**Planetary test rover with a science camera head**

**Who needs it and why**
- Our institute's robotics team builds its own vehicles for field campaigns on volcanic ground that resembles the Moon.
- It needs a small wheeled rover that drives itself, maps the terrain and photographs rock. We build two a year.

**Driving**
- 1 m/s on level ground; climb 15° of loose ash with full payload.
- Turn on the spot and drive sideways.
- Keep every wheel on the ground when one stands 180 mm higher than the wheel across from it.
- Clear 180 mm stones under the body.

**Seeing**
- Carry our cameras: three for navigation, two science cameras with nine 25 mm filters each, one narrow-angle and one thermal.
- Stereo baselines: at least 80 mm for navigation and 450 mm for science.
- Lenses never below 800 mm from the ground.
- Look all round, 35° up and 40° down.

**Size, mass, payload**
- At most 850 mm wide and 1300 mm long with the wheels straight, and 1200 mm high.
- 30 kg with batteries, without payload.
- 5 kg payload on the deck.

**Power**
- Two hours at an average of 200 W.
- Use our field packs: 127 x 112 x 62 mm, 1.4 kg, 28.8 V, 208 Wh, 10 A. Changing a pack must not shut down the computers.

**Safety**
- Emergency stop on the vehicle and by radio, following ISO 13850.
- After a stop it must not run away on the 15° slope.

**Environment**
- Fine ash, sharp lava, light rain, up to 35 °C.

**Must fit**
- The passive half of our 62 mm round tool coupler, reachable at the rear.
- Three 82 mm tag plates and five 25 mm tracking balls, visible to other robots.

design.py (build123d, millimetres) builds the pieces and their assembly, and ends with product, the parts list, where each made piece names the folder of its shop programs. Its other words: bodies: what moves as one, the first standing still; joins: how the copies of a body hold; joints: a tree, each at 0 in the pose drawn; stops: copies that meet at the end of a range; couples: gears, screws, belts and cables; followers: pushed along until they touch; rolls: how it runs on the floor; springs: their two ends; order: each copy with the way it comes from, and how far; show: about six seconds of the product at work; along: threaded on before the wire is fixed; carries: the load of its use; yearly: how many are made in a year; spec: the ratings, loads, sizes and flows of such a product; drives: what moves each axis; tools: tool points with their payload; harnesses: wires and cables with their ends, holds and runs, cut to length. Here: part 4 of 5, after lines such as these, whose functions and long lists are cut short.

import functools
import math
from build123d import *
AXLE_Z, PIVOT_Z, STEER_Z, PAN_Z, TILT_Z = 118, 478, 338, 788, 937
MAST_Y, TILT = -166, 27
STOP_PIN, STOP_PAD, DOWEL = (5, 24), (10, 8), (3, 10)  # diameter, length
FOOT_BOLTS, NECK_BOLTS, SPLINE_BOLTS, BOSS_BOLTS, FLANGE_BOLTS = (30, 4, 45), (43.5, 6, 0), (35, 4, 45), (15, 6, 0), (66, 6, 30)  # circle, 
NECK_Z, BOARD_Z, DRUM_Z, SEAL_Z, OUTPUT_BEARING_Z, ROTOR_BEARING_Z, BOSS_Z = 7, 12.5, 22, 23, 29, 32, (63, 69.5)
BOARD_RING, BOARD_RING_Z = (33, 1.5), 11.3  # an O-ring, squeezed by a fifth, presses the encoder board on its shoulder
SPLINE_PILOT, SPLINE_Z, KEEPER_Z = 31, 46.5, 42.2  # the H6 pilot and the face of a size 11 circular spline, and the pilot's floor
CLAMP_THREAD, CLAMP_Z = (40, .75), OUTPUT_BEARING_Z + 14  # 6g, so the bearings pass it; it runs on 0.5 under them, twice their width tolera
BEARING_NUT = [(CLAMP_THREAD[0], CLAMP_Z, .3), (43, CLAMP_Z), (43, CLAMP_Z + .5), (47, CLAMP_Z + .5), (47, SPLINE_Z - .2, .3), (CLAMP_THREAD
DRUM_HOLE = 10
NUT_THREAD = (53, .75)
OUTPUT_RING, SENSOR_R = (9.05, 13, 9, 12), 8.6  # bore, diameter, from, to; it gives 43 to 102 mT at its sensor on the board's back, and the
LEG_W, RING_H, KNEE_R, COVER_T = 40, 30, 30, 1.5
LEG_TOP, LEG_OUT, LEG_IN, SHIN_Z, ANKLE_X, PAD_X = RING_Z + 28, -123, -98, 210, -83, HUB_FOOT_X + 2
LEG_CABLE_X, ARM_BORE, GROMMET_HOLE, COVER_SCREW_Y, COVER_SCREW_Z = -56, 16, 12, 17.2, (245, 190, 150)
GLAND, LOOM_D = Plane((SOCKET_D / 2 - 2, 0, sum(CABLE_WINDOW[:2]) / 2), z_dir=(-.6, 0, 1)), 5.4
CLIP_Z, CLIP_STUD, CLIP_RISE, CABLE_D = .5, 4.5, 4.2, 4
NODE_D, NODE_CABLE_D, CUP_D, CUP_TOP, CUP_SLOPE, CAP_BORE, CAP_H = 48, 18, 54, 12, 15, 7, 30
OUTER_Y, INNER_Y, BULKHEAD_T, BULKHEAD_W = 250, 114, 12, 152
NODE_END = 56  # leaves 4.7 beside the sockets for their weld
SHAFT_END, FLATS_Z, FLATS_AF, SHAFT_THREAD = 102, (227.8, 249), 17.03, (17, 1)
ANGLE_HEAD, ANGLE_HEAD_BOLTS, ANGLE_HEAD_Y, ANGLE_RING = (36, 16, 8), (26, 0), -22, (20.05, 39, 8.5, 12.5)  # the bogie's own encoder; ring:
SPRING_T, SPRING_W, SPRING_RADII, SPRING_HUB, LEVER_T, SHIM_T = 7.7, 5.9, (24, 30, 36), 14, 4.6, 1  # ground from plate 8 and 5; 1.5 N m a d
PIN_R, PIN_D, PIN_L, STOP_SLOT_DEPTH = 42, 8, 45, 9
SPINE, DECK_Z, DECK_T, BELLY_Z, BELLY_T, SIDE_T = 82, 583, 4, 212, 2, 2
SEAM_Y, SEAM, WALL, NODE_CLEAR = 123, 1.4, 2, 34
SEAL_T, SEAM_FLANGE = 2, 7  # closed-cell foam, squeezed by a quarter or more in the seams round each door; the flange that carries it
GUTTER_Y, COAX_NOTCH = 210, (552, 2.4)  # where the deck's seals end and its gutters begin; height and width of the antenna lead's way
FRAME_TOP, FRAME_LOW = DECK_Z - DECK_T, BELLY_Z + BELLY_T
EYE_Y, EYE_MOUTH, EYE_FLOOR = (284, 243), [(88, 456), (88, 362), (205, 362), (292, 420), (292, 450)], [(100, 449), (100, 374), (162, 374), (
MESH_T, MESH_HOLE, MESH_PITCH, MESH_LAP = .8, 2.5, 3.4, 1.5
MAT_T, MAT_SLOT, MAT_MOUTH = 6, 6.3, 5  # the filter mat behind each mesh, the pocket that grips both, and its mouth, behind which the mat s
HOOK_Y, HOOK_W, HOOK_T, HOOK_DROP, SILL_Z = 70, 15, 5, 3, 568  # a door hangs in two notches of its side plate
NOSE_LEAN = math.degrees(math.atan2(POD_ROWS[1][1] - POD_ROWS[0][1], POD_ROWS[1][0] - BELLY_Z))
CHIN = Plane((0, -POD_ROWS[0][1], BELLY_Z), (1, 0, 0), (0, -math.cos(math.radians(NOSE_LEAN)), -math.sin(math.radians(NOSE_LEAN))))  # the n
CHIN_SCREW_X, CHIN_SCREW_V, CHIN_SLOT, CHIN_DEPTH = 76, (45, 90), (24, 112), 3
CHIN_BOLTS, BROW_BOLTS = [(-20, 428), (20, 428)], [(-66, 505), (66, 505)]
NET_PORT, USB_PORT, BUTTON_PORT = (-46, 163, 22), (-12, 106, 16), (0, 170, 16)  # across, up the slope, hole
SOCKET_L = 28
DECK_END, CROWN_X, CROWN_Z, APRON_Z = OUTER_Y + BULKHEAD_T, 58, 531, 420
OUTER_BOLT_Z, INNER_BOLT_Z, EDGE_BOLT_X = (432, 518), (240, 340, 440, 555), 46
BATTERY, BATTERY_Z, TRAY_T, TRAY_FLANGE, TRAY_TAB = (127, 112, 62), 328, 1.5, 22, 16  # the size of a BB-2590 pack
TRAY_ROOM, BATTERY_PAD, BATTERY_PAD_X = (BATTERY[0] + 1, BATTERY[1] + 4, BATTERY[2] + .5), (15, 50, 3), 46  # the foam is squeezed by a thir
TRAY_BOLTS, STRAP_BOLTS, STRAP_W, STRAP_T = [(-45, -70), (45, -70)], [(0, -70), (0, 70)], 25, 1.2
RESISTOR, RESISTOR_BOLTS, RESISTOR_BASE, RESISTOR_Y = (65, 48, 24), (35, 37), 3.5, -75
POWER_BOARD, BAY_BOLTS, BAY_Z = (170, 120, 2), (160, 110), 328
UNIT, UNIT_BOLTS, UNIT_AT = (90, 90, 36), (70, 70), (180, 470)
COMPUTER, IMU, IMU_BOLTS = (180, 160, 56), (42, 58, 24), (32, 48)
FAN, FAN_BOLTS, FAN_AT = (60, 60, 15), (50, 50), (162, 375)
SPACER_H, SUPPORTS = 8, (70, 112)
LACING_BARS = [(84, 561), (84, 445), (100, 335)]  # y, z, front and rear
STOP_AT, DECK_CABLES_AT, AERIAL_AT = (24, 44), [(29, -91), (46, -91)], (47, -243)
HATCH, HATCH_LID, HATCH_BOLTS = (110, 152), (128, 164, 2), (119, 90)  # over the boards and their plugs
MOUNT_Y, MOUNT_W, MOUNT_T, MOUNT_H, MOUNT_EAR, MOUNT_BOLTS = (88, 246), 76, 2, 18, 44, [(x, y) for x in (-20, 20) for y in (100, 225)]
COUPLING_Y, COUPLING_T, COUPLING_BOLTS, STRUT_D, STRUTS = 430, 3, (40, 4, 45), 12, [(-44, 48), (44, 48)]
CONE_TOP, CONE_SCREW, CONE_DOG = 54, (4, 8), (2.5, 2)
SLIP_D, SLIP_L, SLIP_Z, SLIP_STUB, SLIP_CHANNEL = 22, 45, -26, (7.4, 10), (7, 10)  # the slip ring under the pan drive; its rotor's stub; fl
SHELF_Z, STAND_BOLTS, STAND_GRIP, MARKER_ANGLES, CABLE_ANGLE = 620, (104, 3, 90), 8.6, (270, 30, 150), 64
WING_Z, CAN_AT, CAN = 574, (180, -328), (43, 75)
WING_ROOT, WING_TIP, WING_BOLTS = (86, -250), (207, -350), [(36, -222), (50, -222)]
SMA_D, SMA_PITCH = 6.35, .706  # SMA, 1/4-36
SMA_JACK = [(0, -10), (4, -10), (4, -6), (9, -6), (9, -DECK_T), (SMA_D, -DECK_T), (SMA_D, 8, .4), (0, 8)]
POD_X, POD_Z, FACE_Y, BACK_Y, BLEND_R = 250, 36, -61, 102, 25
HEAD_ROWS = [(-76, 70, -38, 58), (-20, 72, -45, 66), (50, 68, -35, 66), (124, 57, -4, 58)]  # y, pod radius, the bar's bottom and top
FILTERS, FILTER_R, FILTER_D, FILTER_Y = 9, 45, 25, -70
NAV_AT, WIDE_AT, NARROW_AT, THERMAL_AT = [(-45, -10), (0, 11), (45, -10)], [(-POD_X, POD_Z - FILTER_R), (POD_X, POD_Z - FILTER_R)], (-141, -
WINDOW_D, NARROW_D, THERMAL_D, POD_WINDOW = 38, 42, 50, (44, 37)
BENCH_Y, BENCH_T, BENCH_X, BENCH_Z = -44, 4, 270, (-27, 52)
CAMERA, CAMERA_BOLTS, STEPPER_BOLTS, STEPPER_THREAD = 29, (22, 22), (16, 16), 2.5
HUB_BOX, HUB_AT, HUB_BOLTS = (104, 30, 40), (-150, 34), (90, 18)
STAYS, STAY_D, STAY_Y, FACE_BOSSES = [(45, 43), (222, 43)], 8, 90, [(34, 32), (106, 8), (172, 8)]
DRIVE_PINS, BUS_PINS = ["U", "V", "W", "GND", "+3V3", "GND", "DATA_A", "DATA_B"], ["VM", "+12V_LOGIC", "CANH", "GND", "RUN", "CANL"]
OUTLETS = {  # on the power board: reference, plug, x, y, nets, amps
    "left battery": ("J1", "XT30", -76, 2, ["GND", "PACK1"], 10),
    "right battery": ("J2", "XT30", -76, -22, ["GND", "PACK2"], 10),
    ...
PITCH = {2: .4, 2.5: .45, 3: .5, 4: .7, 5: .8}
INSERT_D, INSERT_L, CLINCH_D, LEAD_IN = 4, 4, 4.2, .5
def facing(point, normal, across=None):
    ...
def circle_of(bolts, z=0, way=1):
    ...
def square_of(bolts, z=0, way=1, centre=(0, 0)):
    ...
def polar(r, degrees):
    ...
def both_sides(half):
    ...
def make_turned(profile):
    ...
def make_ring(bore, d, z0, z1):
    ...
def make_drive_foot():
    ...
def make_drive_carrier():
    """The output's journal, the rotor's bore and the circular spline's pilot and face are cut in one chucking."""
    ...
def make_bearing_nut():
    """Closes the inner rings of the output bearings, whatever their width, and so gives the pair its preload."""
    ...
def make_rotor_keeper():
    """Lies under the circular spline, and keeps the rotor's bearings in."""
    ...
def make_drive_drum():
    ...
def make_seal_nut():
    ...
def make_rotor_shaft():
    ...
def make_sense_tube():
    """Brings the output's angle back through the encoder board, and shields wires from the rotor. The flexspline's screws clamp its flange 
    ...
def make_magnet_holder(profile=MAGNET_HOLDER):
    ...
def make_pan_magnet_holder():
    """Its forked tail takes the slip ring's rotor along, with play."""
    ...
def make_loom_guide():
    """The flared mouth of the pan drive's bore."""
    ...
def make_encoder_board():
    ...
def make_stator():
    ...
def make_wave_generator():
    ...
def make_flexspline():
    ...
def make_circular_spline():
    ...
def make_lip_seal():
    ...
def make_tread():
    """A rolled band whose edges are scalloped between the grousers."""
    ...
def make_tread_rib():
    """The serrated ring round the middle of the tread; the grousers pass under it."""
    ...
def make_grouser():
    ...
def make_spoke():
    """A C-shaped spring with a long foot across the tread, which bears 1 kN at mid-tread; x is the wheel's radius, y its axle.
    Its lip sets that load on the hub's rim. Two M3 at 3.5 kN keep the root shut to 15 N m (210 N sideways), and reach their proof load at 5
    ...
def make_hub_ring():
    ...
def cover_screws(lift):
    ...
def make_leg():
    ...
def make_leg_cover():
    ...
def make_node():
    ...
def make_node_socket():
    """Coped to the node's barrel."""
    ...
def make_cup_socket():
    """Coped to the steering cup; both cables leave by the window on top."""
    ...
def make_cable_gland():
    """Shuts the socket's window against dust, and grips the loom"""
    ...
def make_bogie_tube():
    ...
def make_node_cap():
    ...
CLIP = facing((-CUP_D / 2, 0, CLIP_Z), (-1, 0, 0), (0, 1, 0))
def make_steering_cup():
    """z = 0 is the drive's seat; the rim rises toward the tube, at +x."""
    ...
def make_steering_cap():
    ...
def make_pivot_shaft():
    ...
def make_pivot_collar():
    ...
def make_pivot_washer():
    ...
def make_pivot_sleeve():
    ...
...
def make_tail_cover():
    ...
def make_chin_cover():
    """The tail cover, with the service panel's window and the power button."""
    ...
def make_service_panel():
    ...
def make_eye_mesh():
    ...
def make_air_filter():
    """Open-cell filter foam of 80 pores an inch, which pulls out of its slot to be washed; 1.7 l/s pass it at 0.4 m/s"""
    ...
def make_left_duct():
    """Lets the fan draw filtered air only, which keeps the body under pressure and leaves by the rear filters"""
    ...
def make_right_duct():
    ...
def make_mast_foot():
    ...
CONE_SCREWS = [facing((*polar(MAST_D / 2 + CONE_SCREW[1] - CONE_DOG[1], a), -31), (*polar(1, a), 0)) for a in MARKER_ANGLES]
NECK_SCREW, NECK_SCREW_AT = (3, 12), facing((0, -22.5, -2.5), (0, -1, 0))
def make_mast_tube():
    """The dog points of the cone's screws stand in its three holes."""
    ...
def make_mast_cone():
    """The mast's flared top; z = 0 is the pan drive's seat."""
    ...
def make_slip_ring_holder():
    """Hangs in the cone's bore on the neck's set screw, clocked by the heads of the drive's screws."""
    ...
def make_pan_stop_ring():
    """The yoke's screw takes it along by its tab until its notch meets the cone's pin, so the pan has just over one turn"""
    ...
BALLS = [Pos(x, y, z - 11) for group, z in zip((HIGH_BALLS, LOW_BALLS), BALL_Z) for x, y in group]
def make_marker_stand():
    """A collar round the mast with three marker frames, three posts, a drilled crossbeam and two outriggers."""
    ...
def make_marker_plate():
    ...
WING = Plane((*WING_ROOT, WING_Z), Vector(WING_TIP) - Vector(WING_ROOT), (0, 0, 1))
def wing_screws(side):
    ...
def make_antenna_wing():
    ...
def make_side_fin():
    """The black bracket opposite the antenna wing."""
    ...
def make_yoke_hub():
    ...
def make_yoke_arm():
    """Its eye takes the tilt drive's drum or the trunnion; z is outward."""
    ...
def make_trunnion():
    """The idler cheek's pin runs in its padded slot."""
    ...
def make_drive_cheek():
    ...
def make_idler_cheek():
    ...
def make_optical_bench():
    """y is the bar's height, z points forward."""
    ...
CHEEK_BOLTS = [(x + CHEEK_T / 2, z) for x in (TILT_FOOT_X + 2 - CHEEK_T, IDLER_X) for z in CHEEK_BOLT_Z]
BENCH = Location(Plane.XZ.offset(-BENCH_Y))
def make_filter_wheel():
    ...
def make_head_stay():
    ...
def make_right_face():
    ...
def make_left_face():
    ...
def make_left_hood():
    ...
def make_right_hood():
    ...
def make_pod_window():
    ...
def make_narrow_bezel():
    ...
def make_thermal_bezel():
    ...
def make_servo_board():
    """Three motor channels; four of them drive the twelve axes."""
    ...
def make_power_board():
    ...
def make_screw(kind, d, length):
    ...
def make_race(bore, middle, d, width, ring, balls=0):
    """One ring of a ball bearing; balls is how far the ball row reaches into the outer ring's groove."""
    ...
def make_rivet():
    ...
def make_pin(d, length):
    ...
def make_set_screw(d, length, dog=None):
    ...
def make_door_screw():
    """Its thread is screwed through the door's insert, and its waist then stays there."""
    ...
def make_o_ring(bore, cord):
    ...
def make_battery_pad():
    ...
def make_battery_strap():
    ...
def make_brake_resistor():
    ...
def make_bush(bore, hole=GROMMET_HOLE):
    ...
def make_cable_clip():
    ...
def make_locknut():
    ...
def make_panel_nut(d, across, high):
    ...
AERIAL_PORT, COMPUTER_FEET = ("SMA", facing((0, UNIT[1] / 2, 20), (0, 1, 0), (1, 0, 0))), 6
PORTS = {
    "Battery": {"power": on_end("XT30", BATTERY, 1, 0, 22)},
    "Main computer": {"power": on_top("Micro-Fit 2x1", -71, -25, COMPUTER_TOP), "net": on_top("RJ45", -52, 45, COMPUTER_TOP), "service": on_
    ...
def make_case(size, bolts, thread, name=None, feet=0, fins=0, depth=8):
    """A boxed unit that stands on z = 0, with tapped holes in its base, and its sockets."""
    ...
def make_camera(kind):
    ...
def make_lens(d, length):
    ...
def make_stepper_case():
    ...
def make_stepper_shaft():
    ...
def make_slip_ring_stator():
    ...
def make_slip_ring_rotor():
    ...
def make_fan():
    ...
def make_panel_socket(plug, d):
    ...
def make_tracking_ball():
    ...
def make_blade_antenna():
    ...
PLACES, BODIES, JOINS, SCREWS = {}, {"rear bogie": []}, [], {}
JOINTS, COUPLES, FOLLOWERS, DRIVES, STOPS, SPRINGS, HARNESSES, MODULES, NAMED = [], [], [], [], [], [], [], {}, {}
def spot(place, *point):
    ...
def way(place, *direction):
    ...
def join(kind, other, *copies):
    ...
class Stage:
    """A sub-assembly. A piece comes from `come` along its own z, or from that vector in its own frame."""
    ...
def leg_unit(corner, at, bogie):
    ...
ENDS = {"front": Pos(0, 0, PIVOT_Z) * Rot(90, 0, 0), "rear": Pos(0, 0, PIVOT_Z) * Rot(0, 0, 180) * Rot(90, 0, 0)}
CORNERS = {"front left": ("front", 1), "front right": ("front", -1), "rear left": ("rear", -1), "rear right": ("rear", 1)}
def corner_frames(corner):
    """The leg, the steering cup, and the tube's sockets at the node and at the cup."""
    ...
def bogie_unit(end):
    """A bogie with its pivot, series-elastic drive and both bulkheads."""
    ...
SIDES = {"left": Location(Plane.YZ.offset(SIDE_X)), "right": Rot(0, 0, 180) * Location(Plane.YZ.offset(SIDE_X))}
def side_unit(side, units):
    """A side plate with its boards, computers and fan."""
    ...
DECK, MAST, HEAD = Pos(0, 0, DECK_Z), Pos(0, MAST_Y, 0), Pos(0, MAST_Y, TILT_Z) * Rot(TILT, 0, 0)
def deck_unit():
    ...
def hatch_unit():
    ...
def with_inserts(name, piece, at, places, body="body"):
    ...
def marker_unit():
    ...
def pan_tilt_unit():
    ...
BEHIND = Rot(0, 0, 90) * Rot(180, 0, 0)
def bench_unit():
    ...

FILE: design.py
def rover():
    stage, here, turned = Stage("rover", "body"), Location(), Rot(0, 0, 180)
    stage.put("Belly plate", Pos(0, 0, BELLY_Z))
    stage.put("Inertial unit", Pos(0, 0, FRAME_LOW), 10)
    stage.screws("Button", 3, 8, here, square_of(IMU_BOLTS, BELLY_Z, -1))
    stage.put("Brake resistor", Pos(0, RESISTOR_Y, FRAME_LOW), 10)
    stage.screws("Button", 4, 10, here, square_of(RESISTOR_BOLTS, BELLY_Z, -1, (0, RESISTOR_Y)))
    stage.many("Nut M4", square_of(RESISTOR_BOLTS, FRAME_LOW + RESISTOR_BASE, 1, (0, RESISTOR_Y)), 8)
    for end in ENDS:
        stage.fit(bogie_unit(end), here, 30)
    stage.screws("Button", 4, 10, here, deck_bolts((INNER_Y,), BELLY_Z, -1))
    for side, units in (("left", ("Stop receiver", "Realtime computer")), ("right", ("Stereo processor", "Network radio"))):
        stage.fit(side_unit(side, units), SIDES[side], 70)
        stage.screws("Button", 4, 10, SIDES[side], [Pos(end * (y + BULKHEAD_T / 2), z, SIDE_T) for end in (1, -1) for y, row in ((OUTER_Y, OUTER_BOLT_Z), (INNER_Y, INNER_BOLT_Z)) for z in row])
        if side == "left":
            stage.many("Lacing bar", [SIDES[side] * Pos(*at, -BULKHEAD_W) for at in both_sides(LACING_BARS)], -160)
        stage.screws("Button", 3, 8, SIDES[side], [Pos(*at, SIDE_T) for at in both_sides(LACING_BARS)])
        cradle, shelf = SIDES[side] * Pos(0, BATTERY_Z, SIDE_T), Stage(f"{side} shelf", "body")
        pads = [cradle * facing((x, -TRAY_ROOM[1] / 2, TRAY_ROOM[2] / 2), (0, -1, 0), (1, 0, 0)) for x in (BATTERY_PAD_X, -BATTERY_PAD_X)]
        join("glue", shelf.put("Battery tray", cradle), *shelf.many("Battery pad", pads, -20))
        stage.fit(shelf, cradle, 20)
        stage.screws("Button", 3, 6, cradle, [Pos(*at, TRAY_T) for at in TRAY_BOLTS])
        stage.put("Battery", cradle * Rot(0, 0, 180 * (side == "right")))
        stage.lowered(TRAY_TAB, way(cradle, 0, 0, 80))
        stage.put("Battery strap", cradle, 80)
        stage.screws("Button", 3, 8, cradle, [Pos(*at, STRAP_T + under) for at, under in zip(STRAP_BOLTS, (TRAY_T, 0))])
    for corner, (end, _) in CORNERS.items():
        leg, cup = corner_frames(corner)[:2]
        stage.fit(leg_unit(corner, leg, f"{end} bogie"), leg, -30)
        cap = stage.put("Steering cap", cup * Pos(0, 0, 4), 30, f"{end} bogie")
        stage.screws("Cap", 3, 16, cup, circle_of(FOOT_BOLTS, 10), f"{end} bogie")
        NAMED[f"{corner} spout"] = stage.put("Spout bush", cup * Pos(0, 0, 4 + CAP_H), 10, f"{end} bogie")
        join("press", cap, NAMED[f"{corner} spout"])
    stage.fit(deck_unit(), here, 50)
    stage.screws("Button", 4, 10, here, deck_bolts((INNER_Y, OUTER_Y), DECK_Z, 1))
    stage.put("Deck mount", DECK, 10)
    stage.screws("Button", 3, 6, DECK, [Pos(*p, MOUNT_T) for p in MOUNT_BOLTS])
    for end, spin in (("front", here), ("rear", turned)):
        for piece, side in (("Left quarter", 1), ("Right quarter", -1)):
            lugs = [Pos(side * p.position.X - p.position.X, 0, 0) * p for p in quarter_lugs() + chin_lugs()]
            quarter = with_inserts(f"{end} {piece.lower()}", piece, spin, lugs)
            mesh, mat, seal = (spin * facing((0, y + t * (side > 0), 0), (0, -side, 0), (side, 0, 0))
                               for y, t in ((WALL - EYE_Y[1], MESH_T), (WALL + MESH_T - EYE_Y[1], MAT_T), (-SEAM_Y - SEAM / 2, SEAL_T)))
            join("glue", shell := quarter.steps[0]["put"][0], quarter.put("Eye mesh", mesh, (-125, 0, 0)), quarter.put("Door seal", seal, -10 * side))
            if end == "front":
                join("glue", shell, quarter.put(piece.replace("quarter", "duct"), spin, (0, 130, 0)))
            quarter.put("Air filter", mat, (-125, 0, 0))
            stage.fit(quarter, spin, (side * 60, 0, 0))
            stage.screws("Button", 3, 8, spin, [p * Pos(0, 0, t) for p, t in zip(lugs, (DECK_T, DECK_T, BELLY_T))])
    for piece, side in (("Antenna wing", 1), ("Side fin", -1)):
        stage.put(piece, here, 70)
        stage.screws("Button", 3, 8, DECK, [Pos(side * x, y, 4) for x, y in WING_BOLTS])
        stage.screws("Cap", 4, 12, here, wing_screws(side))
    stage.put("Blade antenna", DECK * Pos(*AERIAL_AT), 11)
    stage.fit(marker_unit(), here, 190)
    stage.screws("Cap", 3, 12, DECK * MAST, circle_of(STAND_BOLTS, STAND_GRIP))
    stage.many("Tracking ball", BALLS, 8)
    stage.put("Can antenna", Pos(*CAN_AT, WING_Z), 15)
    stage.put("Can antenna nut", Pos(*CAN_AT, WING_Z - 4), -30)
    stage.fit(pan_tilt_unit(), here, 60)
    stage.many("Mast set screw", [MAST * Pos(0, 0, PAN_Z) * p for p in CONE_SCREWS], 8)
    stage.fit(bench_unit(), HEAD * BENCH, 180)
    stage.screws("Button", 3, 10, HEAD * BENCH, [Pos(*p, BENCH_T) for p in CHEEK_BOLTS], "head")
    stage.fit(hatch_unit())
    stage.lowered(30, [0, 40, 20])
    stage.screws("Button", 3, 6, DECK, square_of(HATCH_BOLTS, HATCH_LID[2]))
    for side, sign, bezel, centre in (("Left", 1, "Thermal bezel", THERMAL_AT), ("Right", -1, "Narrow bezel", NARROW_AT)):
        bosses = [BENCH * Pos(sign * x, z, BENCH_T) * BEHIND for x, z in FACE_BOSSES]
        face = with_inserts(f"{side.lower()} face", f"{side} face", HEAD, bosses, "head")
        join("glue", f"{side} face-1", face.put(bezel, HEAD * BENCH * Pos(*centre, BENCH_Y - FACE_Y - WALL), 8),
             face.put("Pod window", HEAD * BENCH * Pos(sign * POD_X, WIDE_AT[0][1], BENCH_Y - HEAD_ROWS[0][0] - 1.5), 5))
        stage.fit(face, HEAD * BENCH, 60)
        stage.screws("Button", 3, 8, HEAD, [p * Pos(0, 0, BENCH_T) for p in bosses], "head")
    for side, sign in (("Left", 1), ("Right", -1)):
        stage.put(f"{side} hood", HEAD, (0, 120, 0), "head")
        stage.screws("Button", 3, 10, HEAD, [facing((sign * x, STAY_Y + 4, z), (0, 1, 0)) for x, z in STAYS], "head")
    for corner in CORNERS:
        leg = corner_frames(corner)[0]
        stage.put("Leg cover", leg, (-45, 0, 0), f"{corner} leg")
        stage.screws("Pan", 2, 6, leg, cover_screws(COVER_T), f"{corner} leg")
    chin, panel = Stage("chin", "body"), Location(CHIN) * Pos(0, 0, -1.2 * WALL * math.cos(math.radians(NOSE_LEAN)))
    join("glue", chin.put("Chin cover", here), chin.put("Service panel", panel * Pos(0, 0, -1.5), -10))
    for piece, (x, y, d), face, back in (("Network socket", NET_PORT, panel, -1.5), ("USB socket", USB_PORT, panel, -1.5), ("Power button", BUTTON_PORT, Location(CHIN), 0)):
        chin.put(piece, face * Pos(x, y), 35)
        chin.put(f"Panel nut M{d}", panel * Pos(x, y, back), -35)
    stage.fit(chin, here, -60)
    stage.put("Tail cover", turned, -60)
    stage.put("Brow cover", here, 60)
    stage.put("Rear brow cover", turned, (0, -180, 0))
    for spin in (here, turned):
        stage.screws("Cap", 3, 16, spin, [facing((x, -DECK_END - 10, z), (0, -1, 0)) for x, z in CHIN_BOLTS + BROW_BOLTS])
        stage.screws("Button", 3, 6, spin * Location(CHIN), [Pos(side * CHIN_SCREW_X, v, -CHIN_DEPTH) for side in (1, -1) for v in CHIN_SCREW_V])
    for end, at in ENDS.items():
        join("glue", NAMED[f"{end} node"], stage.put("Node cap", at * Pos(0, 0, DECK_END + NODE_END), 10, f"{end} bogie"))  # silicone sealant
    tail, carrier = ENDS["rear"], Stage("coupling", "body")
    carrier.put("Coupling plate", tail * Pos(0, 0, COUPLING_Y))
    carrier.put("Coupling", tail * Pos(0, 0, COUPLING_Y + COUPLING_T), 10)
    carrier.screws("Button", 4, 10, tail, circle_of(COUPLING_BOLTS, COUPLING_Y, -1))
    stage.fit(carrier, tail, 20)
    stage.screws("Button", 5, 12, tail, [Pos(*p, COUPLING_Y + COUPLING_T) for p in STRUTS])
    for side, spin in (("left", here), ("right", turned)):
        stage.fit(with_inserts(f"{side} door", "Pod door", spin, DOOR_SCREWS))
        stage.lowered(HOOK_DROP + 1, way(spin, 90, 0, 0))
        stage.many("Door screw", [spin * p for p in DOOR_SCREWS], 24)
    return stage.steps


ORDER = rover()


# ================================================================ Wiring
# 28.8 V: two packs of 10 A, each with a shunt, a 10 A fuse and an ideal diode, feed the main relay (35 A), which the power button pulls. A pack can be changed while the other one runs the rover.
# The power board measures both, and by CAN limits the motors so that neither gives over 9 A: beside the electronics' 4 A they get 14 A from equal packs, and 5 A from one pack or the fuller one.
# At 11 A from a pack it opens the stop loop, long before fuse or pack would cut the computers off.
# Motor rail, 28.8 V, 15 A with all axes at their rating: behind a second relay (35 A) and a precharge stage; a 5 A fuse and a bus cable to each servo board.
# From 35 V a chopper burns what braking motors feed back in the resistor on the belly plate (100 W, 180 W peak).
# Stop loop RUN, 12 V, 0.4 A: through the stop button and the radio stop in series. When it opens, the motor rail is cut, all bridges are put to sleep,
# and relays short the windings of the wheels, bogies, pan and tilt. The drives have no brakes; on a slope the rover then only creeps.
# 12 V, 5 A: the main computer. 12 V, 5 A: real-time computer, stereo processor, network radio, stop receiver, both fans, camera hub and the servo boards' logic, each on a fuse that resets itself.
# Each servo board drives its corner's wheel and steering and a third axis (2 A rms at rated torque, 3.8 A peak). A drive's cable has three phase wires,
# and a screened quad for its encoder board (3.3 V), which sends the Hall sensors' state and the output's angle by RS-485.
# The camera hub feeds the seven cameras (5 V) and steps both filter wheels; the inertial unit hangs on the main computer's USB.
# bogie angle less drive angle gives the springs' torque.
def board_end(board, ref, **more):
    return {"board": board, "ref": ref, **more}


def wire_end(copy, by, place, **more):
    return {"on": copy, "by": by, "at": spot(place), "out": way(place, 0, 0, 1), "row": way(place, 1, 0, 0), **more}


def port(piece, name, copy=1, **more):
    plug, place = PORTS[piece][name]
    return wire_end(f"{piece}-{copy}", plug, PLACES[piece][copy - 1] * place, keyed="numbered sleeve", **more)


def rear_of(piece, by, depth, **more):
    return wire_end(f"{piece}-1", by, PLACES[piece][0] * facing((0, 0, -depth), (0, 0, -1), (1, 0, 0)), **more)


def outlet(name):
    return board_end("Power board-1", OUTLETS[name][0], keyed="numbered sleeve")


def laced(end, level, x, offset, along):
    """Tied along a lacing bar, or taped across it; offset: from the bar's axis, outward and up."""
    y, z = LACING_BARS[level]
    bar, at = f"Lacing bar-{both_sides(LACING_BARS).index((end * y, z)) + 1}", [x, end * (y + offset[0]), z + offset[1]]
    return {"tie": bar, "at": at, "along": list(X)} if along == X else taped(bar, at, along)


def taped(copy, at, along):
    return {"by": "tape", "on": copy, "at": list(at), "along": list(along)}


def led(place, *points):
    return [spot(place, *p) for p in points]


class Loom:
    """A harness. A run lists its ends, holds and points in turn, with the free length after each end or hold."""

    def __init__(self, name, after):
        self.words = {"name": name, "after": after, "ends": {}, "holds": {}, "runs": [], "wires": [], "cables": []}
        HARNESSES.append(self.words)

    def key(self, item):
        kind = "holds" if "along" in item else "ends"
        key = next((k for k, v in self.words[kind].items() if v == item), f"{'X' if kind == 'ends' else 'H'}{len(self.words[kind]) + 1}")
        self.words[kind][key] = item
        return key

    def run(self, *via, cover=None):
        self.words["runs"].append({"via": [self.key(v) if isinstance(v, dict) else list(v) if isinstance(v, tuple) else v for v in via], **({"cover": cover} if cover else {})})
        return self

    def wires(self, a, b, nets, sizes, taken=0):
        """Pin to pin; sizes: (wire, amps) for each net; taken: the pins of a that come before them."""
        self.words["wires"] += [[net, f"{self.key(a)}.{taken + pin}", f"{self.key(b)}.{pin}", *size] for pin, (net, size) in enumerate(zip(nets, sizes), 1) if net]

    def cable(self, a, b, kind, d, **more):
        self.words["cables"].append({"kind": kind, "d": d, "from": self.key(a), "to": self.key(b), **more})

    def drive(self, a, b, nets):
        """The three phases, and the encoder's screened cable on the other pins."""
        self.wires(a, b, nets, PHASE_WIRES)
        first = len(PHASE_WIRES)
        self.cable(a, b, *ENCODER_CABLE, cores=[[net, str(pin), str(pin), *core] for pin, (net, core) in enumerate(zip(nets[first:], ENCODER_CORES), first + 1)])


def lead(name, after, nets, sizes, *via, cover="twisted"):
    Loom(name, after).run(*via, cover=cover).wires(via[0], via[-1], nets, sizes)


def patch(name, after, cable, *via):
    Loom(name, after).run(*via).cable(via[0], via[-1], *cable)


def pair(gauge, amps):
    return [(f"AWG{gauge} PTFE {colour}", amps) for colour in ("red", "black")] + [(f"AWG26 PTFE {colour}", .1) for colour in ("yellow", "green")]


X, Y, Z = (1, 0, 0), (0, 1, 0), (0, 0, 1)
ETHERNET, MAST_ETHERNET, USB, CAMERA_USB, COAX = ("slim Cat6", 3.2), ("slim Cat6 robot cable", 2.8), ("USB cable", 3), ("USB cable", 2), ("coax RG178", 1.8)
PHASE_WIRES = [(f"AWG24 PTFE {colour}", 2) for colour in ("brown", "orange", "yellow")]
ENCODER_CABLE, ENCODER_CORES = ("4x0.08 screened robot cable, star quad", 2.2), [("screen", 0), ("red", .08), ("black", .08), ("white", .03), ("blue", .03)]
BUS_WIRES = [("AWG20 PTFE red", 4.7), ("AWG24 PTFE orange", .1), ("AWG26 PTFE yellow", .05), ("AWG20 PTFE black", 4.7), ("AWG24 PTFE violet", .1), ("AWG26 PTFE green", .05)]
ANGLE_PINS, ANGLE_WIRES = ["+5V", "GND", "CLOCK+", "CLOCK-", "DATA+", "DATA-"], [(f"AWG28 PTFE {colour}", .15) for colour in ("red", "black", "white", "brown", "green", "yellow")]
SERVOS = {"front left": (1, "pan"), "rear left": (2, "front bogie"), "rear right": (3, "rear bogie"), "front right": (4, "tilt")}  # board, third axis
CHANNELS = {axis: (board, channel) for corner, (board, third) in SERVOS.items() for axis, channel in zip((f"{corner} wheel", f"{corner} steering", third), (3, 2, 1) if board % 2 else (1, 2, 3))}
FRAME_BUILT, SLEEVED = "Battery strap-2", "white sleeve"
STEER_LOOP = 240  # the wheel cable from the leg's bush to the cup's clip; led close to the cup, it lies down under the tube as the leg swings past


def drive_ends(axis):
    """The plugs at the drive and at its servo channel, and the nets between them. The drive's plug is made and plugged on the bench; the other end is threaded with bare contacts."""
    board, channel = CHANNELS[axis]
    return (board_end(MODULES[axis]["board"], "J1", after=MODULES[axis]["foot"]), board_end(f"Servo board-{board}", f"J{channel}", fitted_in_place=True, keyed="numbered sleeve"),
            [net if net in ("+3V3", "GND") else f"{net}>{net}{channel}" for net in DRIVE_PINS])


def corner_cables(corner):
    """Wheel and steering cables loop round the steering cup, and run through the tube and the hollow pivot."""
    leg, cup, node, socket = corner_frames(corner)
    (end, side), (x, y) = CORNERS[corner], (int(math.copysign(1, v)) for v in spot(leg)[:2])
    hand = math.copysign(1, way(cup.inverse() * leg, -1, 0, 0)[1])

    def round_cup(*points):
        return [spot(cup, *polar(r, hand * angle), z) for r, angle, z in points]

    loom, (hub, wheel_channel, wheel_nets), (steering, servo, nets) = Loom(f"{corner} loom", NAMED[f"{corner} spout"]), drive_ends(f"{corner} wheel"), drive_ends(f"{corner} steering")
    steering |= {"fitted_in_place": True}  # its contacts pass the loose cap first
    spout = {"by": NAMED[f"{corner} spout"], "at": spot(cup, 0, 0, 3 + CAP_H), "along": list(Z)}
    window, inside = {"by": NAMED[f"{corner} gland"], "at": spot(socket, *GLAND.origin), "along": way(socket, *GLAND.z_dir)}, laced(y, 0, 22 * x, (0, -6.3), X)
    loom.run(hub, 150, *led(leg, (-76, 0, 117), (-86, 0, 148), (-97, 0, 175), (-104, 0, 197)), taped(NAMED[f"{corner} leg"], spot(leg, -103, 0, 235), Z),
             112, *led(leg, (-106, 0, 274), (-92, 0, 288), (-68, 0, 285)), {"by": NAMED[f"{corner} grommet"], "at": spot(leg, LEG_CABLE_X, 0, LEG_TOP), "along": list(Z)},
             STEER_LOOP, *round_cup((52, 34, 5), (50, 55, 42), (54, 95, 38), (46, 138, 8)), {"by": NAMED[f"{corner} clip"], "at": spot(cup * CLIP, 0, 0, CLIP_RISE), "along": way(cup, 0, -hand, 0)},
             140, *round_cup((44, 222, 3), (50, 240, 20), (36, 262, 36), (22, 325, 30)), spot(socket, 20, hand, 40), window, cover=SLEEVED)
    loom.run(steering, 41, spout, 160, *round_cup((6, 185, 60), (24, 190, 68), (38, 195, 50), (24, 215, 32), (12, 290, 28)), spot(socket, 20, -hand, 40), window, cover=SLEEVED)
    loom.run(window, 609, spot(socket, 0, 0, 95), spot(node, 0, 0, 26), *led(ENDS[end], *((2.8 * side, 0, z) for z in (272, SHAFT_END))), (4 * x, 78 * y, 505), (6 * x, 84 * y, 540), inside, cover=SLEEVED)
    loom.run(inside, 43, wheel_channel, cover=SLEEVED).run(inside, 52, servo, cover=SLEEVED)
    loom.drive(hub, wheel_channel, wheel_nets)
    loom.drive(steering, servo, nets)
    name = f"{corner} servos"
    lead(f"{corner} bus cable", FRAME_BUILT, [f"{OUTLETS[name][4][0]}>VM", *BUS_PINS[1:]], BUS_WIRES,
         outlet(name), *((110, (30, 54 * y, 418)) if x > 0 else (150, (8, 30 * y, 430))), board_end(servo["board"], "J4"), cover="braid")


def frame_cables():
    for axis, end, x, length in (("front bogie", -1, 1, 148), ("rear bogie", 1, -1, 105)):
        drive, servo, nets = drive_ends(axis)
        Loom(f"{axis} cable", FRAME_BUILT).run(drive, 55, laced(end, 0, 0, (0, -6.2), Y), length, (20 * x, 26 + 12 * end, 536), servo, cover=SLEEVED).drive(drive, servo, nets)
    for k, (side, x, length) in enumerate((("left", 1, 125), ("right", -1, 215)), 1):
        lead(f"{side} battery lead", FRAME_BUILT, OUTLETS[f"{side} battery"][4], [("AWG16 silicone black", 10), ("AWG16 silicone red", 10)],
             port("Battery", "power", k), 58, taped(f"Side plate-{k}", (82 * x, 100, 365), Z), length, (94 * x, 84, 410), (77 * x, 72, 426), laced(1, 1, 25 + 15 * x, (-6, -3.5), X),
             150, (22 + 8 * x, 74, 360), outlet(f"{side} battery"))
    for copy, (end, y, onward) in enumerate((("front", -1, (80, taped("Main computer-1", (-22, -18, 410), Y), 152, (20, 18, 424), (72, 28, 430), taped("Side plate-1", (79.7, 30, 455), Z), 128)),
                                             ("rear", 1, (142, (30, 56, 434), (72, 56, 431), taped("Side plate-1", (79.7, 58, 455), Z), 92))), 1):
        lead(f"{end} angle cable", FRAME_BUILT, ANGLE_PINS, ANGLE_WIRES, port("Angle head", "data", copy), 70, (-4, 116 * y, 424), laced(y, 1, -12, (0, -5.6), Y), *onward,
             port("Realtime computer", end), cover="braid")
    lead("computer lead", FRAME_BUILT, OUTLETS["Main computer"][4], pair(20, 3.8), outlet("Main computer"), 65, port("Main computer", "power"))
    lead("brake lead", FRAME_BUILT, OUTLETS["Brake resistor"][4], pair(20, 3.8), outlet("Brake resistor"), 55, laced(-1, 2, 48, (-5.6, 0), Z), 125, (54, RESISTOR_Y - 8, 245),
         wire_end("Brake resistor-1", "lead", facing((RESISTOR[0] / 2, RESISTOR_Y, FRAME_LOW + 12), (1, 0, 0))))
    fans = [wire_end(f"Fan-{k}", "lead", PLACES["Fan"][k - 1] * facing((x * FAN[0] / 2, 20, 8), (x, 0, 0))) for k, x in ((1, 1), (2, -1))]
    for end, y, near, far in (("front", -1, {"Stop receiver": None, "left fan": fans[0]}, {"Network radio": None, "right fan": fans[1]}),
                              ("rear", 1, {"Realtime computer": None, "Stop button": rear_of("Stop button", "screw", 30, pitch=8)}, {"Stereo processor": None})):
        loom, riser, left, right = Loom(f"{end} loom", FRAME_BUILT), laced(y, 2, 24, (-6.3, 0), X), laced(y, 1, 50, (0, -6.5), X), laced(y, 1, -55, (0, -6), X)
        fork = {"at": [8, 92 * y, 405], "along": list(Z)}
        loom.run(riser, 85, fork, 62, left, cover="braid").run(fork, 82, right, cover="braid")
        for hold, x, users in ((left, 1, near), (right, -1, far)):
            for name, unit in users.items():
                unit, (*_, nets, amps) = unit or port(name, "power"), OUTLETS[name]
                branch = (185, (68, 70, 440), (45, 50, 480)) if name == "Stop button" else (100 if name.endswith("fan") else 83, (80 * x, 88 * y, 431))
                loom.run(outlet(name), 160 - abs(OUTLETS[name][2]), (44, 86 * y, 312), riser, cover="twisted").run(hold, *branch, unit, cover="twisted")
                loom.wires(outlet(name), unit, nets, pair(24, amps))
    lead("power button lead", FRAME_BUILT, OUTLETS["Power button"][4], pair(24, .1), outlet("Power button"), 200, (34, 30, 300), laced(-1, 2, 36, (0, 5.2), Y), 190, (35, -170, 350),
         rear_of("Power button", "solder", 18, pitch=3))


def network_cables():
    def from_radio(k, length):
        """Through the side plate's slot onto the main computer's top."""
        y = 12 * k - 76
        return port("Network radio", k), length, (-100, y - 10, 428 + 5 * k), (-77, y, 418), taped("Main computer-1", (-42, y, 410), X)

    patch("service network cable", FRAME_BUILT, ETHERNET, port("Network radio", 0), 110, (-84, -72, 422), (-58, -66, 418), taped("Main computer-1", (-38, -84, 410), Y), 165, (-15, -150, 405),
          rear_of("Network socket", "RJ45", SOCKET_L))
    patch("computer network cable", FRAME_BUILT, ETHERNET, *from_radio(2, 140), 115, (5, -48, 410), (26, -44, 392), port("Main computer", "net"))
    patch("real-time network cable", FRAME_BUILT, ETHERNET, *from_radio(3, 150), 250, (20, 0, 418), (77, 45, 424), (98, 75, 455), port("Realtime computer", "net"))
    patch("stereo network cable", FRAME_BUILT, ETHERNET, port("Network radio", 4), 120, taped("Side plate-2", (-80, 0, 504), Y), 120, port("Stereo processor", "net"))
    patch("service USB cable", FRAME_BUILT, USB, port("Main computer", "service"), 175, (32, -105, 365), (15, -140, 385), rear_of("USB socket", "USB-A", SOCKET_L))
    patch("inertial cable", FRAME_BUILT, USB, port("Inertial unit", "data"), 95, (28, 42, 290), port("Main computer", "inertial"))
    patch("WLAN lead", "@deck", COAX, rear_of("Antenna jack", "lead", 10), 82, (30, -243, 554), taped("Deck-1", (-15, -243, FRAME_TOP - 1.2), X) | {"after": "Antenna jack nut-1"}, 140, (-55, -228, 556), (-77, -205, 546),
          port("Network radio", "aerial"))
    patch("radio stop lead", "Can antenna nut-1", COAX, rear_of("Can antenna", "lead", 9), 172, *led(Location(WING), (105, 0, -22), (50, 0, -10)), (77, -245, 557), taped(NAMED["front outer bulkhead"], (48, 1.2 - OUTER_Y, COAX_NOTCH[0]), X),
          150, (34, -230, 552), (52, -208, 548), (77, -200, 546), port("Stop receiver", "aerial", fitted_in_place=True))
    return from_radio(1, 120)


def mast_cables(uplink):
    """The head's power and network and the tilt drive's cable cross the pan axis by the slip ring; its rotor's leads turn with the drive's bore, so nothing twists. The camera bar parts from them at the hub's two plugs."""
    def to_mast(lane):
        return led(MAST * Rot(0, 0, CABLE_ANGLE), (70, 1.5 * lane, 603), (40, lane, 602), (18, lane, 602), (-2, lane, 625))

    loom_bush, pan_bush = ({"by": copy, "at": [*at, DECK_Z - 1], "along": list(Z)} for copy, at in zip(("Loom bush-1", "Cable bush-5"), DECK_CABLES_AT))
    drive, servo, nets = drive_ends("pan")
    Loom("pan cable", "@pan-tilt unit").run(drive, 68, taped("Slip ring stator-1", (13.4, MAST_Y, 726), Z) | {"after": "Neck set screw-1"}, 227, (7, MAST_Y - 7, 665), *to_mast(-3)[::-1], pan_bush,
                                            150, (40, -92, 545), (34, -74, 518), (32, -42, 524), servo, cover=SLEEVED).drive(drive, servo, nets)
    drive, servo, nets = drive_ends("tilt")
    threaded = {"fitted_in_place": True}  # the ring's leads get their plugs once they lie in place
    drive, net, power = board_end(drive["board"], "J1", **threaded), port("Camera hub", "net", **threaded), port("Camera hub", "power", **threaded)
    supply, uplink = outlet("Camera hub") | threaded, (uplink[0] | threaded, *uplink[1:])
    stator, rotor = rear_of("Slip ring stator", "lead", SLIP_L - SLIP_Z, pitch=.4), wire_end("Slip ring rotor-1", "lead", MAST * Pos(0, 0, PAN_Z + SLIP_Z + SLIP_STUB[1]), pitch=.4)
    loom, upper = Loom("mast loom", "@pan-tilt unit"), Loom("head loom", "@bench")
    high = {"tie": "Head stay-4", "at": spot(HEAD, -STAYS[0][0], 42, STAYS[0][1] - 6.6), "along": way(HEAD, *Y)}
    low = laced(-1, 0, DECK_CABLES_AT[0][0], (6.8, 0), Z)
    loom.run(low, 21, loom_bush, 210, *to_mast(2), stator, cover="tape")
    loom.run(low, 148, (26, -80, 520), (-20, -36, 528), servo, cover=SLEEVED)
    loom.run(low, 122, laced(-1, 1, 14, (5.2, 0), Z), 195, (36, -60, 320), supply, cover="twisted")
    loom.run(*uplink, 100, (2, -68, 414), laced(-1, 1, 26, (-5.6, 0), Z), 120, low)
    upper.run(rotor, 255, (0, MAST_Y, PAN_Z + 78), *led(HEAD, (0, -8, -25), (-18, -4, 10), (-40, 14, 33)), high)
    upper.run(high, 165, *led(HEAD, (-32, 68, 32), (-10, 52, 16), (0, 20, 0), (12, 3, -7)), drive, cover=SLEEVED)
    upper.run(high, 130, *led(HEAD, (-62, 70, 33), (-100, 62, 30)), net).run(high, 165, *led(HEAD, (-66, 74, 28), (-116, 58, 25)), power, cover="twisted")
    for half, ring, motor, motor_nets, feed, link in ((loom, stator, servo, nets, supply, uplink[0]), (upper, rotor, drive, DRIVE_PINS, power, net)):
        half.drive(ring, motor, motor_nets)
        half.wires(ring, feed, OUTLETS["Camera hub"][4], pair(24, 1.7), len(DRIVE_PINS))
        half.cable(ring, link, *MAST_ETHERNET)


def head_cables():
    def stay(k, y):
        x, z = both_sides(STAYS)[k - 1]
        return taped(f"Head stay-{k}", spot(HEAD, x, y, z + 6.5), X)

    def camera_cable(loom, k, first, last, kind, copy, lengths, *points):
        hub, camera = port("Camera hub", k), port(f"{kind} camera", "data", copy)
        loom.run(hub, lengths[0], first).run(last, lengths[1], *led(HEAD, *points), camera).cable(hub, camera, *CAMERA_USB)

    left, right, ties = Loom("left camera loom", "Set screw-2"), Loom("right camera loom", "Set screw-2"), [stay(k, 28) for k in (4, 1, 2, 3)]
    left.run(ties[0], 92, ties[1], 180, ties[2])
    camera_cable(left, 0, ties[0], ties[0], "Navigation", 1, (80, 105), (-28, 10, 48), (-36, -26, 34))
    camera_cable(left, 1, ties[0], ties[0], "Navigation", 2, (90, 105), (-10, 5, 52), (0, -26, 48))
    camera_cable(left, 2, ties[0], ties[1], "Navigation", 3, (102, 105), (62, 10, 48), (55, -28, 34))
    camera_cable(left, 3, ties[0], ties[1], "Thermal", 1, (112, 140), (120, 28, 25))
    for loom, k, copy, x, first, last, length in ((left, 4, 1, 1, ties[0], ties[2], 125), (right, 7, 2, -1, ties[3], ties[3], 60)):
        camera_cable(loom, k, first, last, "Wide-angle", 3 - copy, (length, 95), (x * POD_X, 30, 20))
        hub, motor = port("Camera hub", k + 1), wire_end(f"Filter motor-{copy}", "lead", PLACES["Filter motor"][copy - 1] * Pos(6, 0, 30))
        loom.run(hub, length + 3 * x, first, cover="twisted").run(last, 60, motor, cover="twisted")
        loom.wires(hub, motor, ["A+", "A-", "B+", "B-"], [(f"AWG28 PTFE {colour}", .6) for colour in ("black", "green", "red", "blue")])
    patch("narrow camera cable", "Set screw-2", CAMERA_USB, port("Camera hub", 6), 95, spot(HEAD, -152, 32, 20), port("Narrow-angle camera", "data"))


for corner in CORNERS:
    corner_cables(corner)
frame_cables()
mast_cables(network_cables())
head_cables()


def copies(name, piece):
    return [place * piece for place in PLACES[name]]


if __name__ == "__main__":
    assembly = Compound(children=[
        *copies("Belly plate", make_belly_plate()),  # Belly plate
        *copies("Node", make_node()),  # Node
        *copies("Node socket", make_node_socket()),  # Node socket
        *copies("Bogie tube", make_bogie_tube()),  # Bogie tube
        *copies("Steering cup", make_steering_cup()),  # Steering cup
        *copies("Cup socket", make_cup_socket()),  # Cup socket
        *copies("Cable clip", make_cable_clip()),  # Cable clip
        *copies("Cable gland", make_cable_gland()),  # Cable gland
        *copies("Pivot shaft", make_pivot_shaft()),  # Pivot shaft
        *copies("Outer bulkhead", make_outer_bulkhead()),  # Outer bulkhead
        *copies("Pivot washer", make_pivot_washer()),  # Pivot washer
        *copies("Bogie spring", make_bogie_spring()),  # Bogie spring
        *copies("Stop lever", make_stop_lever()),  # Stop lever
        *copies("Pivot collar", make_pivot_collar()),  # Pivot collar
        *copies("Bogie gear", make_bogie_gear()),  # Bogie gear
        *copies("Gear guard", make_gear_guard()),  # Gear guard
        *copies("Pivot sleeve", make_pivot_sleeve()),  # Pivot sleeve
        *copies("Inner bulkhead", make_inner_bulkhead()),  # Inner bulkhead
        *copies("Drive carrier", make_drive_carrier()),  # Drive carrier
        *copies("Stator", make_stator()),  # Stator
        *copies("Rotor shaft", make_rotor_shaft()),  # Rotor shaft
        *copies("Seal nut", make_seal_nut()),  # Seal nut
        *copies("Lip seal", make_lip_seal()),  # Lip seal
        *copies("Bearing nut", make_bearing_nut()),  # Bearing nut
        *copies("Rotor keeper", make_rotor_keeper()),  # Rotor keeper
        *copies("Circular spline", make_circular_spline()),  # Circular spline
        *copies("Wave generator", make_wave_generator()),  # Wave generator
        *copies("Flexspline", make_flexspline()),  # Flexspline
        *copies("Drive drum", make_drive_drum()),  # Drive drum
        *copies("Sense tube", make_sense_tube()),  # Sense tube
        *copies("Encoder board", make_encoder_board()),  # Encoder board
        *copies("Drive foot", make_drive_foot()),  # Drive foot
        *copies("Pinion hub", make_pinion_hub()),  # Pinion hub
        *copies("Bogie pinion", make_bogie_pinion()),  # Bogie pinion
        *copies("Locknut", make_locknut()),  # Locknut
        *copies("Coupling strut", make_coupling_strut()),  # Coupling strut
        *copies("Side plate", make_side_plate()),  # Side plate
        *copies("Servo board", make_servo_board()),  # Servo board
        *copies("Power board", make_power_board()),  # Power board
        *copies("Fan", make_fan()),  # Fan
        *copies("Lacing bar", make_lacing_bar()),  # Lacing bar
        *copies("Battery tray", make_battery_tray()),  # Battery tray
        *copies("Battery pad", make_battery_pad()),  # Battery pad
        *copies("Leg", make_leg()),  # Leg
        *copies("Tread", make_tread()),  # Tread
        *copies("Tread rib", make_tread_rib()),  # Tread rib
        *copies("Grouser", make_grouser()),  # Grouser
        *copies("Rivet", make_rivet()),  # Rivet
        *copies("Hub ring", make_hub_ring()),  # Hub ring
        *copies("Spoke", make_spoke()),  # Spoke
        *copies("Steering cap", make_steering_cap()),  # Steering cap
        *copies("Deck", make_deck()),  # Deck
        *copies("Mast foot", make_mast_foot()),  # Mast foot
        *copies("Mast tube", make_mast_tube()),  # Mast tube
        *copies("Deck hatch", make_deck_hatch()),  # Deck hatch
        *copies("Deck mount", make_deck_mount()),  # Deck mount
        *copies("Left quarter", make_left_quarter()),  # Left quarter
        *copies("Eye mesh", make_eye_mesh()),  # Eye mesh
        *copies("Right quarter", make_right_quarter()),  # Right quarter
        *copies("Antenna wing", make_antenna_wing()),  # Antenna wing
        *copies("Side fin", make_side_fin()),  # Side fin
        *copies("Blade antenna", make_blade_antenna()),  # Blade antenna
        *copies("Marker stand", make_marker_stand()),  # Marker stand
        *copies("Marker plate", make_marker_plate()),  # Marker plate
        *copies("Tracking ball", make_tracking_ball()),  # Tracking ball
        *copies("Yoke hub", make_yoke_hub()),  # Yoke hub
        *copies("Mast cone", make_mast_cone()),  # Mast cone
        *copies("Yoke arm", make_yoke_arm()),  # Yoke arm
        *copies("Drive cheek", make_drive_cheek()),  # Drive cheek
        *copies("Trunnion", make_trunnion()),  # Trunnion
        *copies("Idler cheek", make_idler_cheek()),  # Idler cheek
        *copies("Optical bench", make_optical_bench()),  # Optical bench

        *copies("Head stay", make_head_stay()),  # Head stay
        *copies("Filter wheel", make_filter_wheel()),  # Filter wheel
        *copies("Left face", make_left_face()),  # Left face
        *copies("Thermal bezel", make_thermal_bezel()),  # Thermal bezel
        *copies("Pod window", make_pod_window()),  # Pod window
        *copies("Right face", make_right_face()),  # Right face
        *copies("Narrow bezel", make_narrow_bezel()),  # Narrow bezel
        *copies("Left hood", make_left_hood()),  # Left hood
        *copies("Right hood", make_right_hood()),  # Right hood
        *copies("Leg cover", make_leg_cover()),  # Leg cover
        *copies("Chin cover", make_chin_cover()),  # Chin cover
        *copies("Service panel", make_service_panel()),  # Service panel
        *copies("Tail cover", make_tail_cover()),  # Tail cover
        *copies("Brow cover", make_brow_cover()),  # Brow cover
        *copies("Node cap", make_node_cap()),  # Node cap
        *copies("Coupling plate", make_coupling_plate()),  # Coupling plate
        *copies("Coupling", make_coupling()),  # Coupling
        *copies("Pod door", make_pod_door()),  # Pod door
        *copies("Door screw", make_door_screw()),  # Door screw
        *copies("Rear brow cover", make_rear_brow_cover()),  # Rear brow cover
        *copies("Left duct", make_left_duct()),  # Left duct
        *copies("Right duct", make_right_duct()),  # Right duct
        *copies("Air filter", make_air_filter()),  # Air filter
        *copies("Door seal", make_door_seal()),  # Door seal
        *copies("Deck seal", make_deck_seal()),  # Deck seal
        *copies("Left gutter", make_left_gutter()),  # Left gutter
        *copies("Right gutter", make_right_gutter()),  # Right gutter
        *copies("Gear spacer", make_gear_spacer()),  # Gear spacer
        *copies("Bearing retainer", make_bearing_retainer()),  # Bearing retainer
        *copies("Magnet holder", make_magnet_holder()),  # Magnet holder
        *copies("Pan magnet holder", make_pan_magnet_holder()),  # Pan magnet holder
        *copies("Slip ring holder", make_slip_ring_holder()),  # Slip ring holder
        *copies("Slip ring stator", make_slip_ring_stator()),  # Slip ring stator
        *copies("Slip ring rotor", make_slip_ring_rotor()),  # Slip ring rotor
        *copies("Neck set screw", make_set_screw(*NECK_SCREW)),  # Neck set screw
        *copies("Loom guide", make_loom_guide()),  # Loom guide
        *copies("Pan stop ring", make_pan_stop_ring()),  # Pan stop ring
        *copies("Battery strap", make_battery_strap()),  # Battery strap
        *copies("Brake resistor", make_brake_resistor()),  # Brake resistor
        *copies("Inertial unit", make_case(IMU, IMU_BOLTS, 3, "Inertial unit")),  # Inertial unit
        *copies("Bearing 6904 inner", make_race(20, 25.4, 37, 9, "inner", 2)),  # Bearing 6904 inner
        *copies("Bearing 6904 outer", make_race(20, 25.4, 37, 9, "outer", 2)),  # Bearing 6904 outer
        *copies("Spring pin", make_pin(PIN_D, PIN_L)),  # Spring pin
        *copies("Bearing 6803 inner", make_race(17, 19.9, 26, 5, "inner")),  # Bearing 6803 inner
        *copies("Bearing 6803 outer", make_race(17, 19.9, 26, 5, "outer")),  # Bearing 6803 outer
        *copies("Angle ring", make_ring(*ANGLE_RING)),  # Angle ring
        *copies("Bearing 6903 inner", make_race(17, 21.2, 30, 7, "inner", 1.5)),  # Bearing 6903 inner
        *copies("Bearing 6903 outer", make_race(17, 21.2, 30, 7, "outer", 1.5)),  # Bearing 6903 outer
        *copies("Angle head", make_case(ANGLE_HEAD, ANGLE_HEAD_BOLTS, 3, "Angle head", depth=6)),  # Angle head
        *copies("Rotor", make_ring(13.05, 21, 20, 27)),  # Rotor
        *copies("Bearing 6801 inner", make_race(12, 14.9, 21, 5, "inner")),  # Bearing 6801 inner
        *copies("Bearing 6801 outer", make_race(12, 14.9, 21, 5, "outer")),  # Bearing 6801 outer
        *copies("Bearing 71808 inner", make_race(40, 44, 52, 7, "inner")),  # Bearing 71808 inner
        *copies("Bearing 71808 outer", make_race(40, 44, 52, 7, "outer")),  # Bearing 71808 outer
        *copies("Bearing 6003 inner", make_race(17, 22.4, 35, 10, "inner")),  # Bearing 6003 inner
        *copies("Bearing 6003 outer", make_race(17, 22.4, 35, 10, "outer")),  # Bearing 6003 outer
        *copies("Bearing 6900 inner", make_race(10, 13.8, 22, 6, "inner")),  # Bearing 6900 inner
        *copies("Bearing 6900 outer", make_race(10, 13.8, 22, 6, "outer")),  # Bearing 6900 outer
        *copies("Output magnet ring", make_ring(*OUTPUT_RING)),  # Output magnet ring
        *copies("Board ring", make_o_ring(*BOARD_RING)),  # Board ring
        *copies("Dust plug", make_turned([(0, -3), (DRUM_HOLE + .8, -3, .7), (DRUM_HOLE + .8, 0), (DRUM_HOLE, 0), (DRUM_HOLE, 1.5, .4), (0, 1.5)])),  # Dust plug
        *copies("Stop pin", make_pin(*STOP_PIN)),  # Stop pin
        *copies("Stop pad", make_ring(0, STOP_PAD[0], 0, STOP_PAD[1])),  # Stop pad
        *copies("Dowel", make_pin(*DOWEL)),  # Dowel
        *copies("Spring shim", make_ring(20.1, 28, 0, SHIM_T)),  # Spring shim
        *copies("Magnet screw", make_set_screw(2, 2)),  # Magnet screw
        *copies("Nut M4", make_panel_nut(4, 7, -3.2)),  # Nut M4
        *copies("Spout bush", make_bush(CABLE_D, CAP_BORE)),  # Spout bush
        *copies("Clinch nut", make_turned([(3, -.9), (CLINCH_D, -.9), (CLINCH_D, 0), (6.3, 0), (6.3, 1.5), (3, 1.5)])),  # Clinch nut
        *copies("Standoff", make_ring(3, CLINCH_D, 0, SPACER_H + SIDE_T)),  # Standoff
        *copies("Board support", make_turned([(0, 0), (14, 0), (14, 1.5), (6, 1.5), (5, SPACER_H, .5), (0, SPACER_H)])),  # Board support
        *copies("Stop receiver", make_case(UNIT, UNIT_BOLTS, 3, "Stop receiver")),  # Stop receiver
        *copies("Realtime computer", make_case(UNIT, UNIT_BOLTS, 3, "Realtime computer", fins=8)),  # Realtime computer
        *copies("Battery", make_case(BATTERY, None, 0, "Battery")),  # Battery
        *copies("Main computer", make_case(COMPUTER, BAY_BOLTS, 3, "Main computer", COMPUTER_FEET, fins=8)),  # Main computer
        *copies("Stereo processor", make_case(UNIT, UNIT_BOLTS, 3, "Stereo processor", fins=8)),  # Stereo processor
        *copies("Network radio", make_case(UNIT, UNIT_BOLTS, 3, "Network radio")),  # Network radio
        *copies("Cable bush", make_bush(CABLE_D)),  # Cable bush
        *copies("Loom bush", make_bush(LOOM_D)),  # Loom bush
        *copies("Antenna jack", make_turned(SMA_JACK)),  # Antenna jack
        *copies("Antenna jack nut", make_panel_nut(SMA_D, 8, 2)),  # Antenna jack nut
        *copies("Stop button", make_turned([(0, -30), (20, -30), (20, -14), (22, -14), (22, 0), (29, 0), (29, 3), (18, 3), (18, 9), (32, 9), (32, 18, 4), (0, 19)])),  # Stop button
        *copies("Panel nut M22", make_panel_nut(22, 28, 4)),  # Panel nut M22
        *copies("Insert", make_ring(3, INSERT_D, -INSERT_L, 0)),  # Insert
        *copies("Can antenna", make_turned([(0, -9), (12, -9), (12, 0), (CAN[0] + 3, 0), (CAN[0], 5), (CAN[0] - 2, CAN[1], 2), (0, CAN[1])])),  # Can antenna
        *copies("Can antenna nut", make_panel_nut(12, 15, 3)),  # Can antenna nut
        *copies("Bearing 6902 inner", make_race(15, 19.2, 28, 7, "inner")),  # Bearing 6902 inner
        *copies("Bearing 6902 outer", make_race(15, 19.2, 28, 7, "outer")),  # Bearing 6902 outer
        *copies("Mast set screw", make_set_screw(*CONE_SCREW, CONE_DOG)),  # Mast set screw
        *copies("Navigation camera", make_camera("Navigation")),  # Navigation camera
        *copies("Wide-angle camera", make_camera("Wide-angle")),  # Wide-angle camera
        *copies("Narrow-angle camera", make_camera("Narrow-angle")),  # Narrow-angle camera
        *copies("Thermal camera", make_camera("Thermal")),  # Thermal camera
        *copies("Navigation lens", make_lens(WINDOW_D - 1.5, 16.5)),  # Navigation lens
        *copies("Wide-angle lens", make_lens(24, 20)),  # Wide-angle lens
        *copies("Narrow-angle lens", make_lens(NARROW_D - 6, 29)),  # Narrow-angle lens
        *copies("Thermal lens", make_lens(THERMAL_D - 6, 21)),  # Thermal lens
        *copies("Camera hub", make_case(HUB_BOX, HUB_BOLTS, 3, "Camera hub")),  # Camera hub
        *copies("Filter motor", make_stepper_case()),  # Filter motor
        *copies("Filter motor shaft", make_stepper_shaft()),  # Filter motor shaft
        *copies("Filter", make_ring(0, FILTER_D, 0, 2)),  # Filter
        *copies("Set screw", make_set_screw(3, 5)),  # Set screw
        *copies("Network socket", make_panel_socket("RJ45", NET_PORT[2])),  # Network socket
        *copies("Panel nut M16", make_panel_nut(16, 19, 3)),  # Panel nut M16
        *copies("USB socket", make_panel_socket("USB-A", USB_PORT[2])),  # USB socket
        *copies("Power button", make_turned([(0, -18), (16, -18), (16, 0), (20, 0), (20, 2, 1), (14, 2), (14, 1.4), (0, 1.4)])),  # Power button
        *copies("Button screw M3x10", make_screw("Button", 3, 10)),  # Button screw M3x10
        *copies("Button screw M3x6", make_screw("Button", 3, 6)),  # Button screw M3x6
        *copies("Button screw M3x8", make_screw("Button", 3, 8)),  # Button screw M3x8
        *copies("Button screw M4x10", make_screw("Button", 4, 10)),  # Button screw M4x10
        *copies("Button screw M5x12", make_screw("Button", 5, 12)),  # Button screw M5x12
        *copies("Cap screw M2.5x14", make_screw("Cap", 2.5, 14)),  # Cap screw M2.5x14
        *copies("Cap screw M2.5x10", make_screw("Cap", 2.5, 10)),  # Cap screw M2.5x10
        *copies("Cap screw M2x6", make_screw("Cap", 2, 6)),  # Cap screw M2x6
        *copies("Cap screw M2x8", make_screw("Cap", 2, 8)),  # Cap screw M2x8
        *copies("Cap screw M3x10", make_screw("Cap", 3, 10)),  # Cap screw M3x10
        *copies("Cap screw M3x12", make_screw("Cap", 3, 12)),  # Cap screw M3x12
        *copies("Cap screw M3x16", make_screw("Cap", 3, 16)),  # Cap screw M3x16
        *copies("Cap screw M3x20", make_screw("Cap", 3, 20)),  # Cap screw M3x20
        *copies("Cap screw M3x8", make_screw("Cap", 3, 8)),  # Cap screw M3x8
        *copies("Cap screw M4x12", make_screw("Cap", 4, 12)),  # Cap screw M4x12
        *copies("Cap screw M5x20", make_screw("Cap", 5, 20)),  # Cap screw M5x20
        *copies("Pan screw M2x6", make_screw("Pan", 2, 6)),  # Pan screw M2x6
    ])


def made(material, finish, *names, **more):
    return {name: {"folder": name.lower().replace(" ", "_"), "material": material, "finish": finish, **more} for name in names}


def bought(name, finish, grams, *threads, **more):
    return {"bought": name, "finish": finish, "grams": grams, **({"threads": list(threads)} if threads else {}), **more}


def thread(male, d, pitch, z0, z1, place=Location()):
    return {"male": male, "d": d, "pitch": pitch, "from": spot(place, 0, 0, z0), "to": spot(place, 0, 0, z1)}


def tapped(bolts, d, depth=8):
    return [thread(False, d, PITCH[d], 0, depth, p) for p in square_of(bolts)]


def camera(name, grams):
    return bought(name, "black paint", grams, *tapped(CAMERA_BOLTS, 2), thread(False, 12, .5, 0, 6))


def lens(name, grams):
    return bought(name, "black plastic", grams, thread(True, 12, .5, 0, -5))


MOTOR = "frameless brushless motor 38x06 with Hall sensors, ten poles, 0.07 N m at 2 A rms, 9500 rpm at 28.8 V"
REDUCER, STEPPER = "strain wave gear component set, size 11, 100:1, hollow, with tapped boss", "stepper motor NEMA 8, 0.02 N m, 0.6 A"
OUTPUT_BEARING, PIVOT_BEARING = "angular-contact ball bearing 71808 AC 40x52x7, C0 4.5 kN", "sealed ball bearing 6904-2RS 20x37x9"
SLIP_RING = f"capsule slip ring {SLIP_D}x{SLIP_L} with leads, gigabit Ethernet and ten ways of 3 A, 48 V"
ANGLE_ENCODER = "absolute magnetic ring encoder 39x20, SSI, 5 V 0.7 W"
product = {
    "name": "Lightweight Rover Unit with science camera bar",
    "yearly": 2,
    "pieces": {
        **made("aluminium 7075-T6", "aluminium", "Drive foot", "Rotor keeper", "Hub ring", "Leg", "Steering cap", "Magnet holder", "Pan magnet holder", "Pinion hub", "Yoke hub", "Yoke arm", "Trunnion"),
        **made("aluminium 7075-T6", "aluminium", "Drive carrier", threads=[thread(True, *CLAMP_THREAD, CLAMP_Z - .5, SPLINE_Z)]),
        **made("aluminium 7075-T6", "aluminium", "Bearing nut", threads=[thread(False, *CLAMP_THREAD, CLAMP_Z, BEARING_NUT[-1][1])]),
        **made("aluminium 7075-T6", "aluminium", "Drive drum", threads=[thread(False, *NUT_THREAD, DRUM_Z, 27.7)]),
        **made("aluminium 7075-T6", "aluminium", "Seal nut", threads=[thread(True, *NUT_THREAD, 23.4, 27)]),
        **made("aluminium 6061-T6", "aluminium", "Node", "Node socket", "Cup socket", "Steering cup", "Outer bulkhead", "Inner bulkhead", "Side plate", "Belly plate", "Coupling plate", "Coupling",
               "Coupling strut", "Lacing bar", "Mast foot", "Mast tube", "Mast cone", "Drive cheek", "Idler cheek", "Head stay", "Narrow bezel", "Thermal bezel", "Pivot sleeve", "Gear spacer"),
        **made("aluminium 6061-T6", "black paint", "Optical bench", "Filter wheel"),
        **made("aluminium 6061-T6", "white paint", "Deck", "Deck hatch"),
        **made("aluminium 6061-T6", "#1c5fa3 paint", "Node cap"),
        **made("aluminium 5052-H32", "aluminium", "Battery tray", "Deck mount"),
        **made("aluminium 5052-H32", "black paint", "Service panel", "Eye mesh", "Marker plate"),
        **made("stainless spring steel 301", "stainless steel", "Tread", "Tread rib", "Grouser"),
        **made("alloy steel 42CrMo4", "nickel", "Spoke"),
        **made("stainless steel 303", "stainless steel", "Rotor shaft", "Sense tube", "Pivot collar", "Pivot washer"),
        **made("stainless steel 304", "stainless steel", "Bearing retainer"),
        **made("acetal (POM)", "black plastic", "Loom guide", "Pan stop ring"),
        **made("alloy steel 42CrMo4", "blackened steel", "Pivot shaft", "Bogie pinion", "Bogie gear"),
        **made("wear steel 450 HB", "blackened steel", "Bogie spring", "Stop lever"),
        **made("PA12", "white paint", "Left quarter", "Right quarter", "Pod door", "Brow cover", "Rear brow cover", "Chin cover", "Tail cover", "Marker stand", "Antenna wing", "Left face", "Right face", "Left hood", "Right hood"),
        **made("PA12", "#1465b4 paint", "Leg cover"),
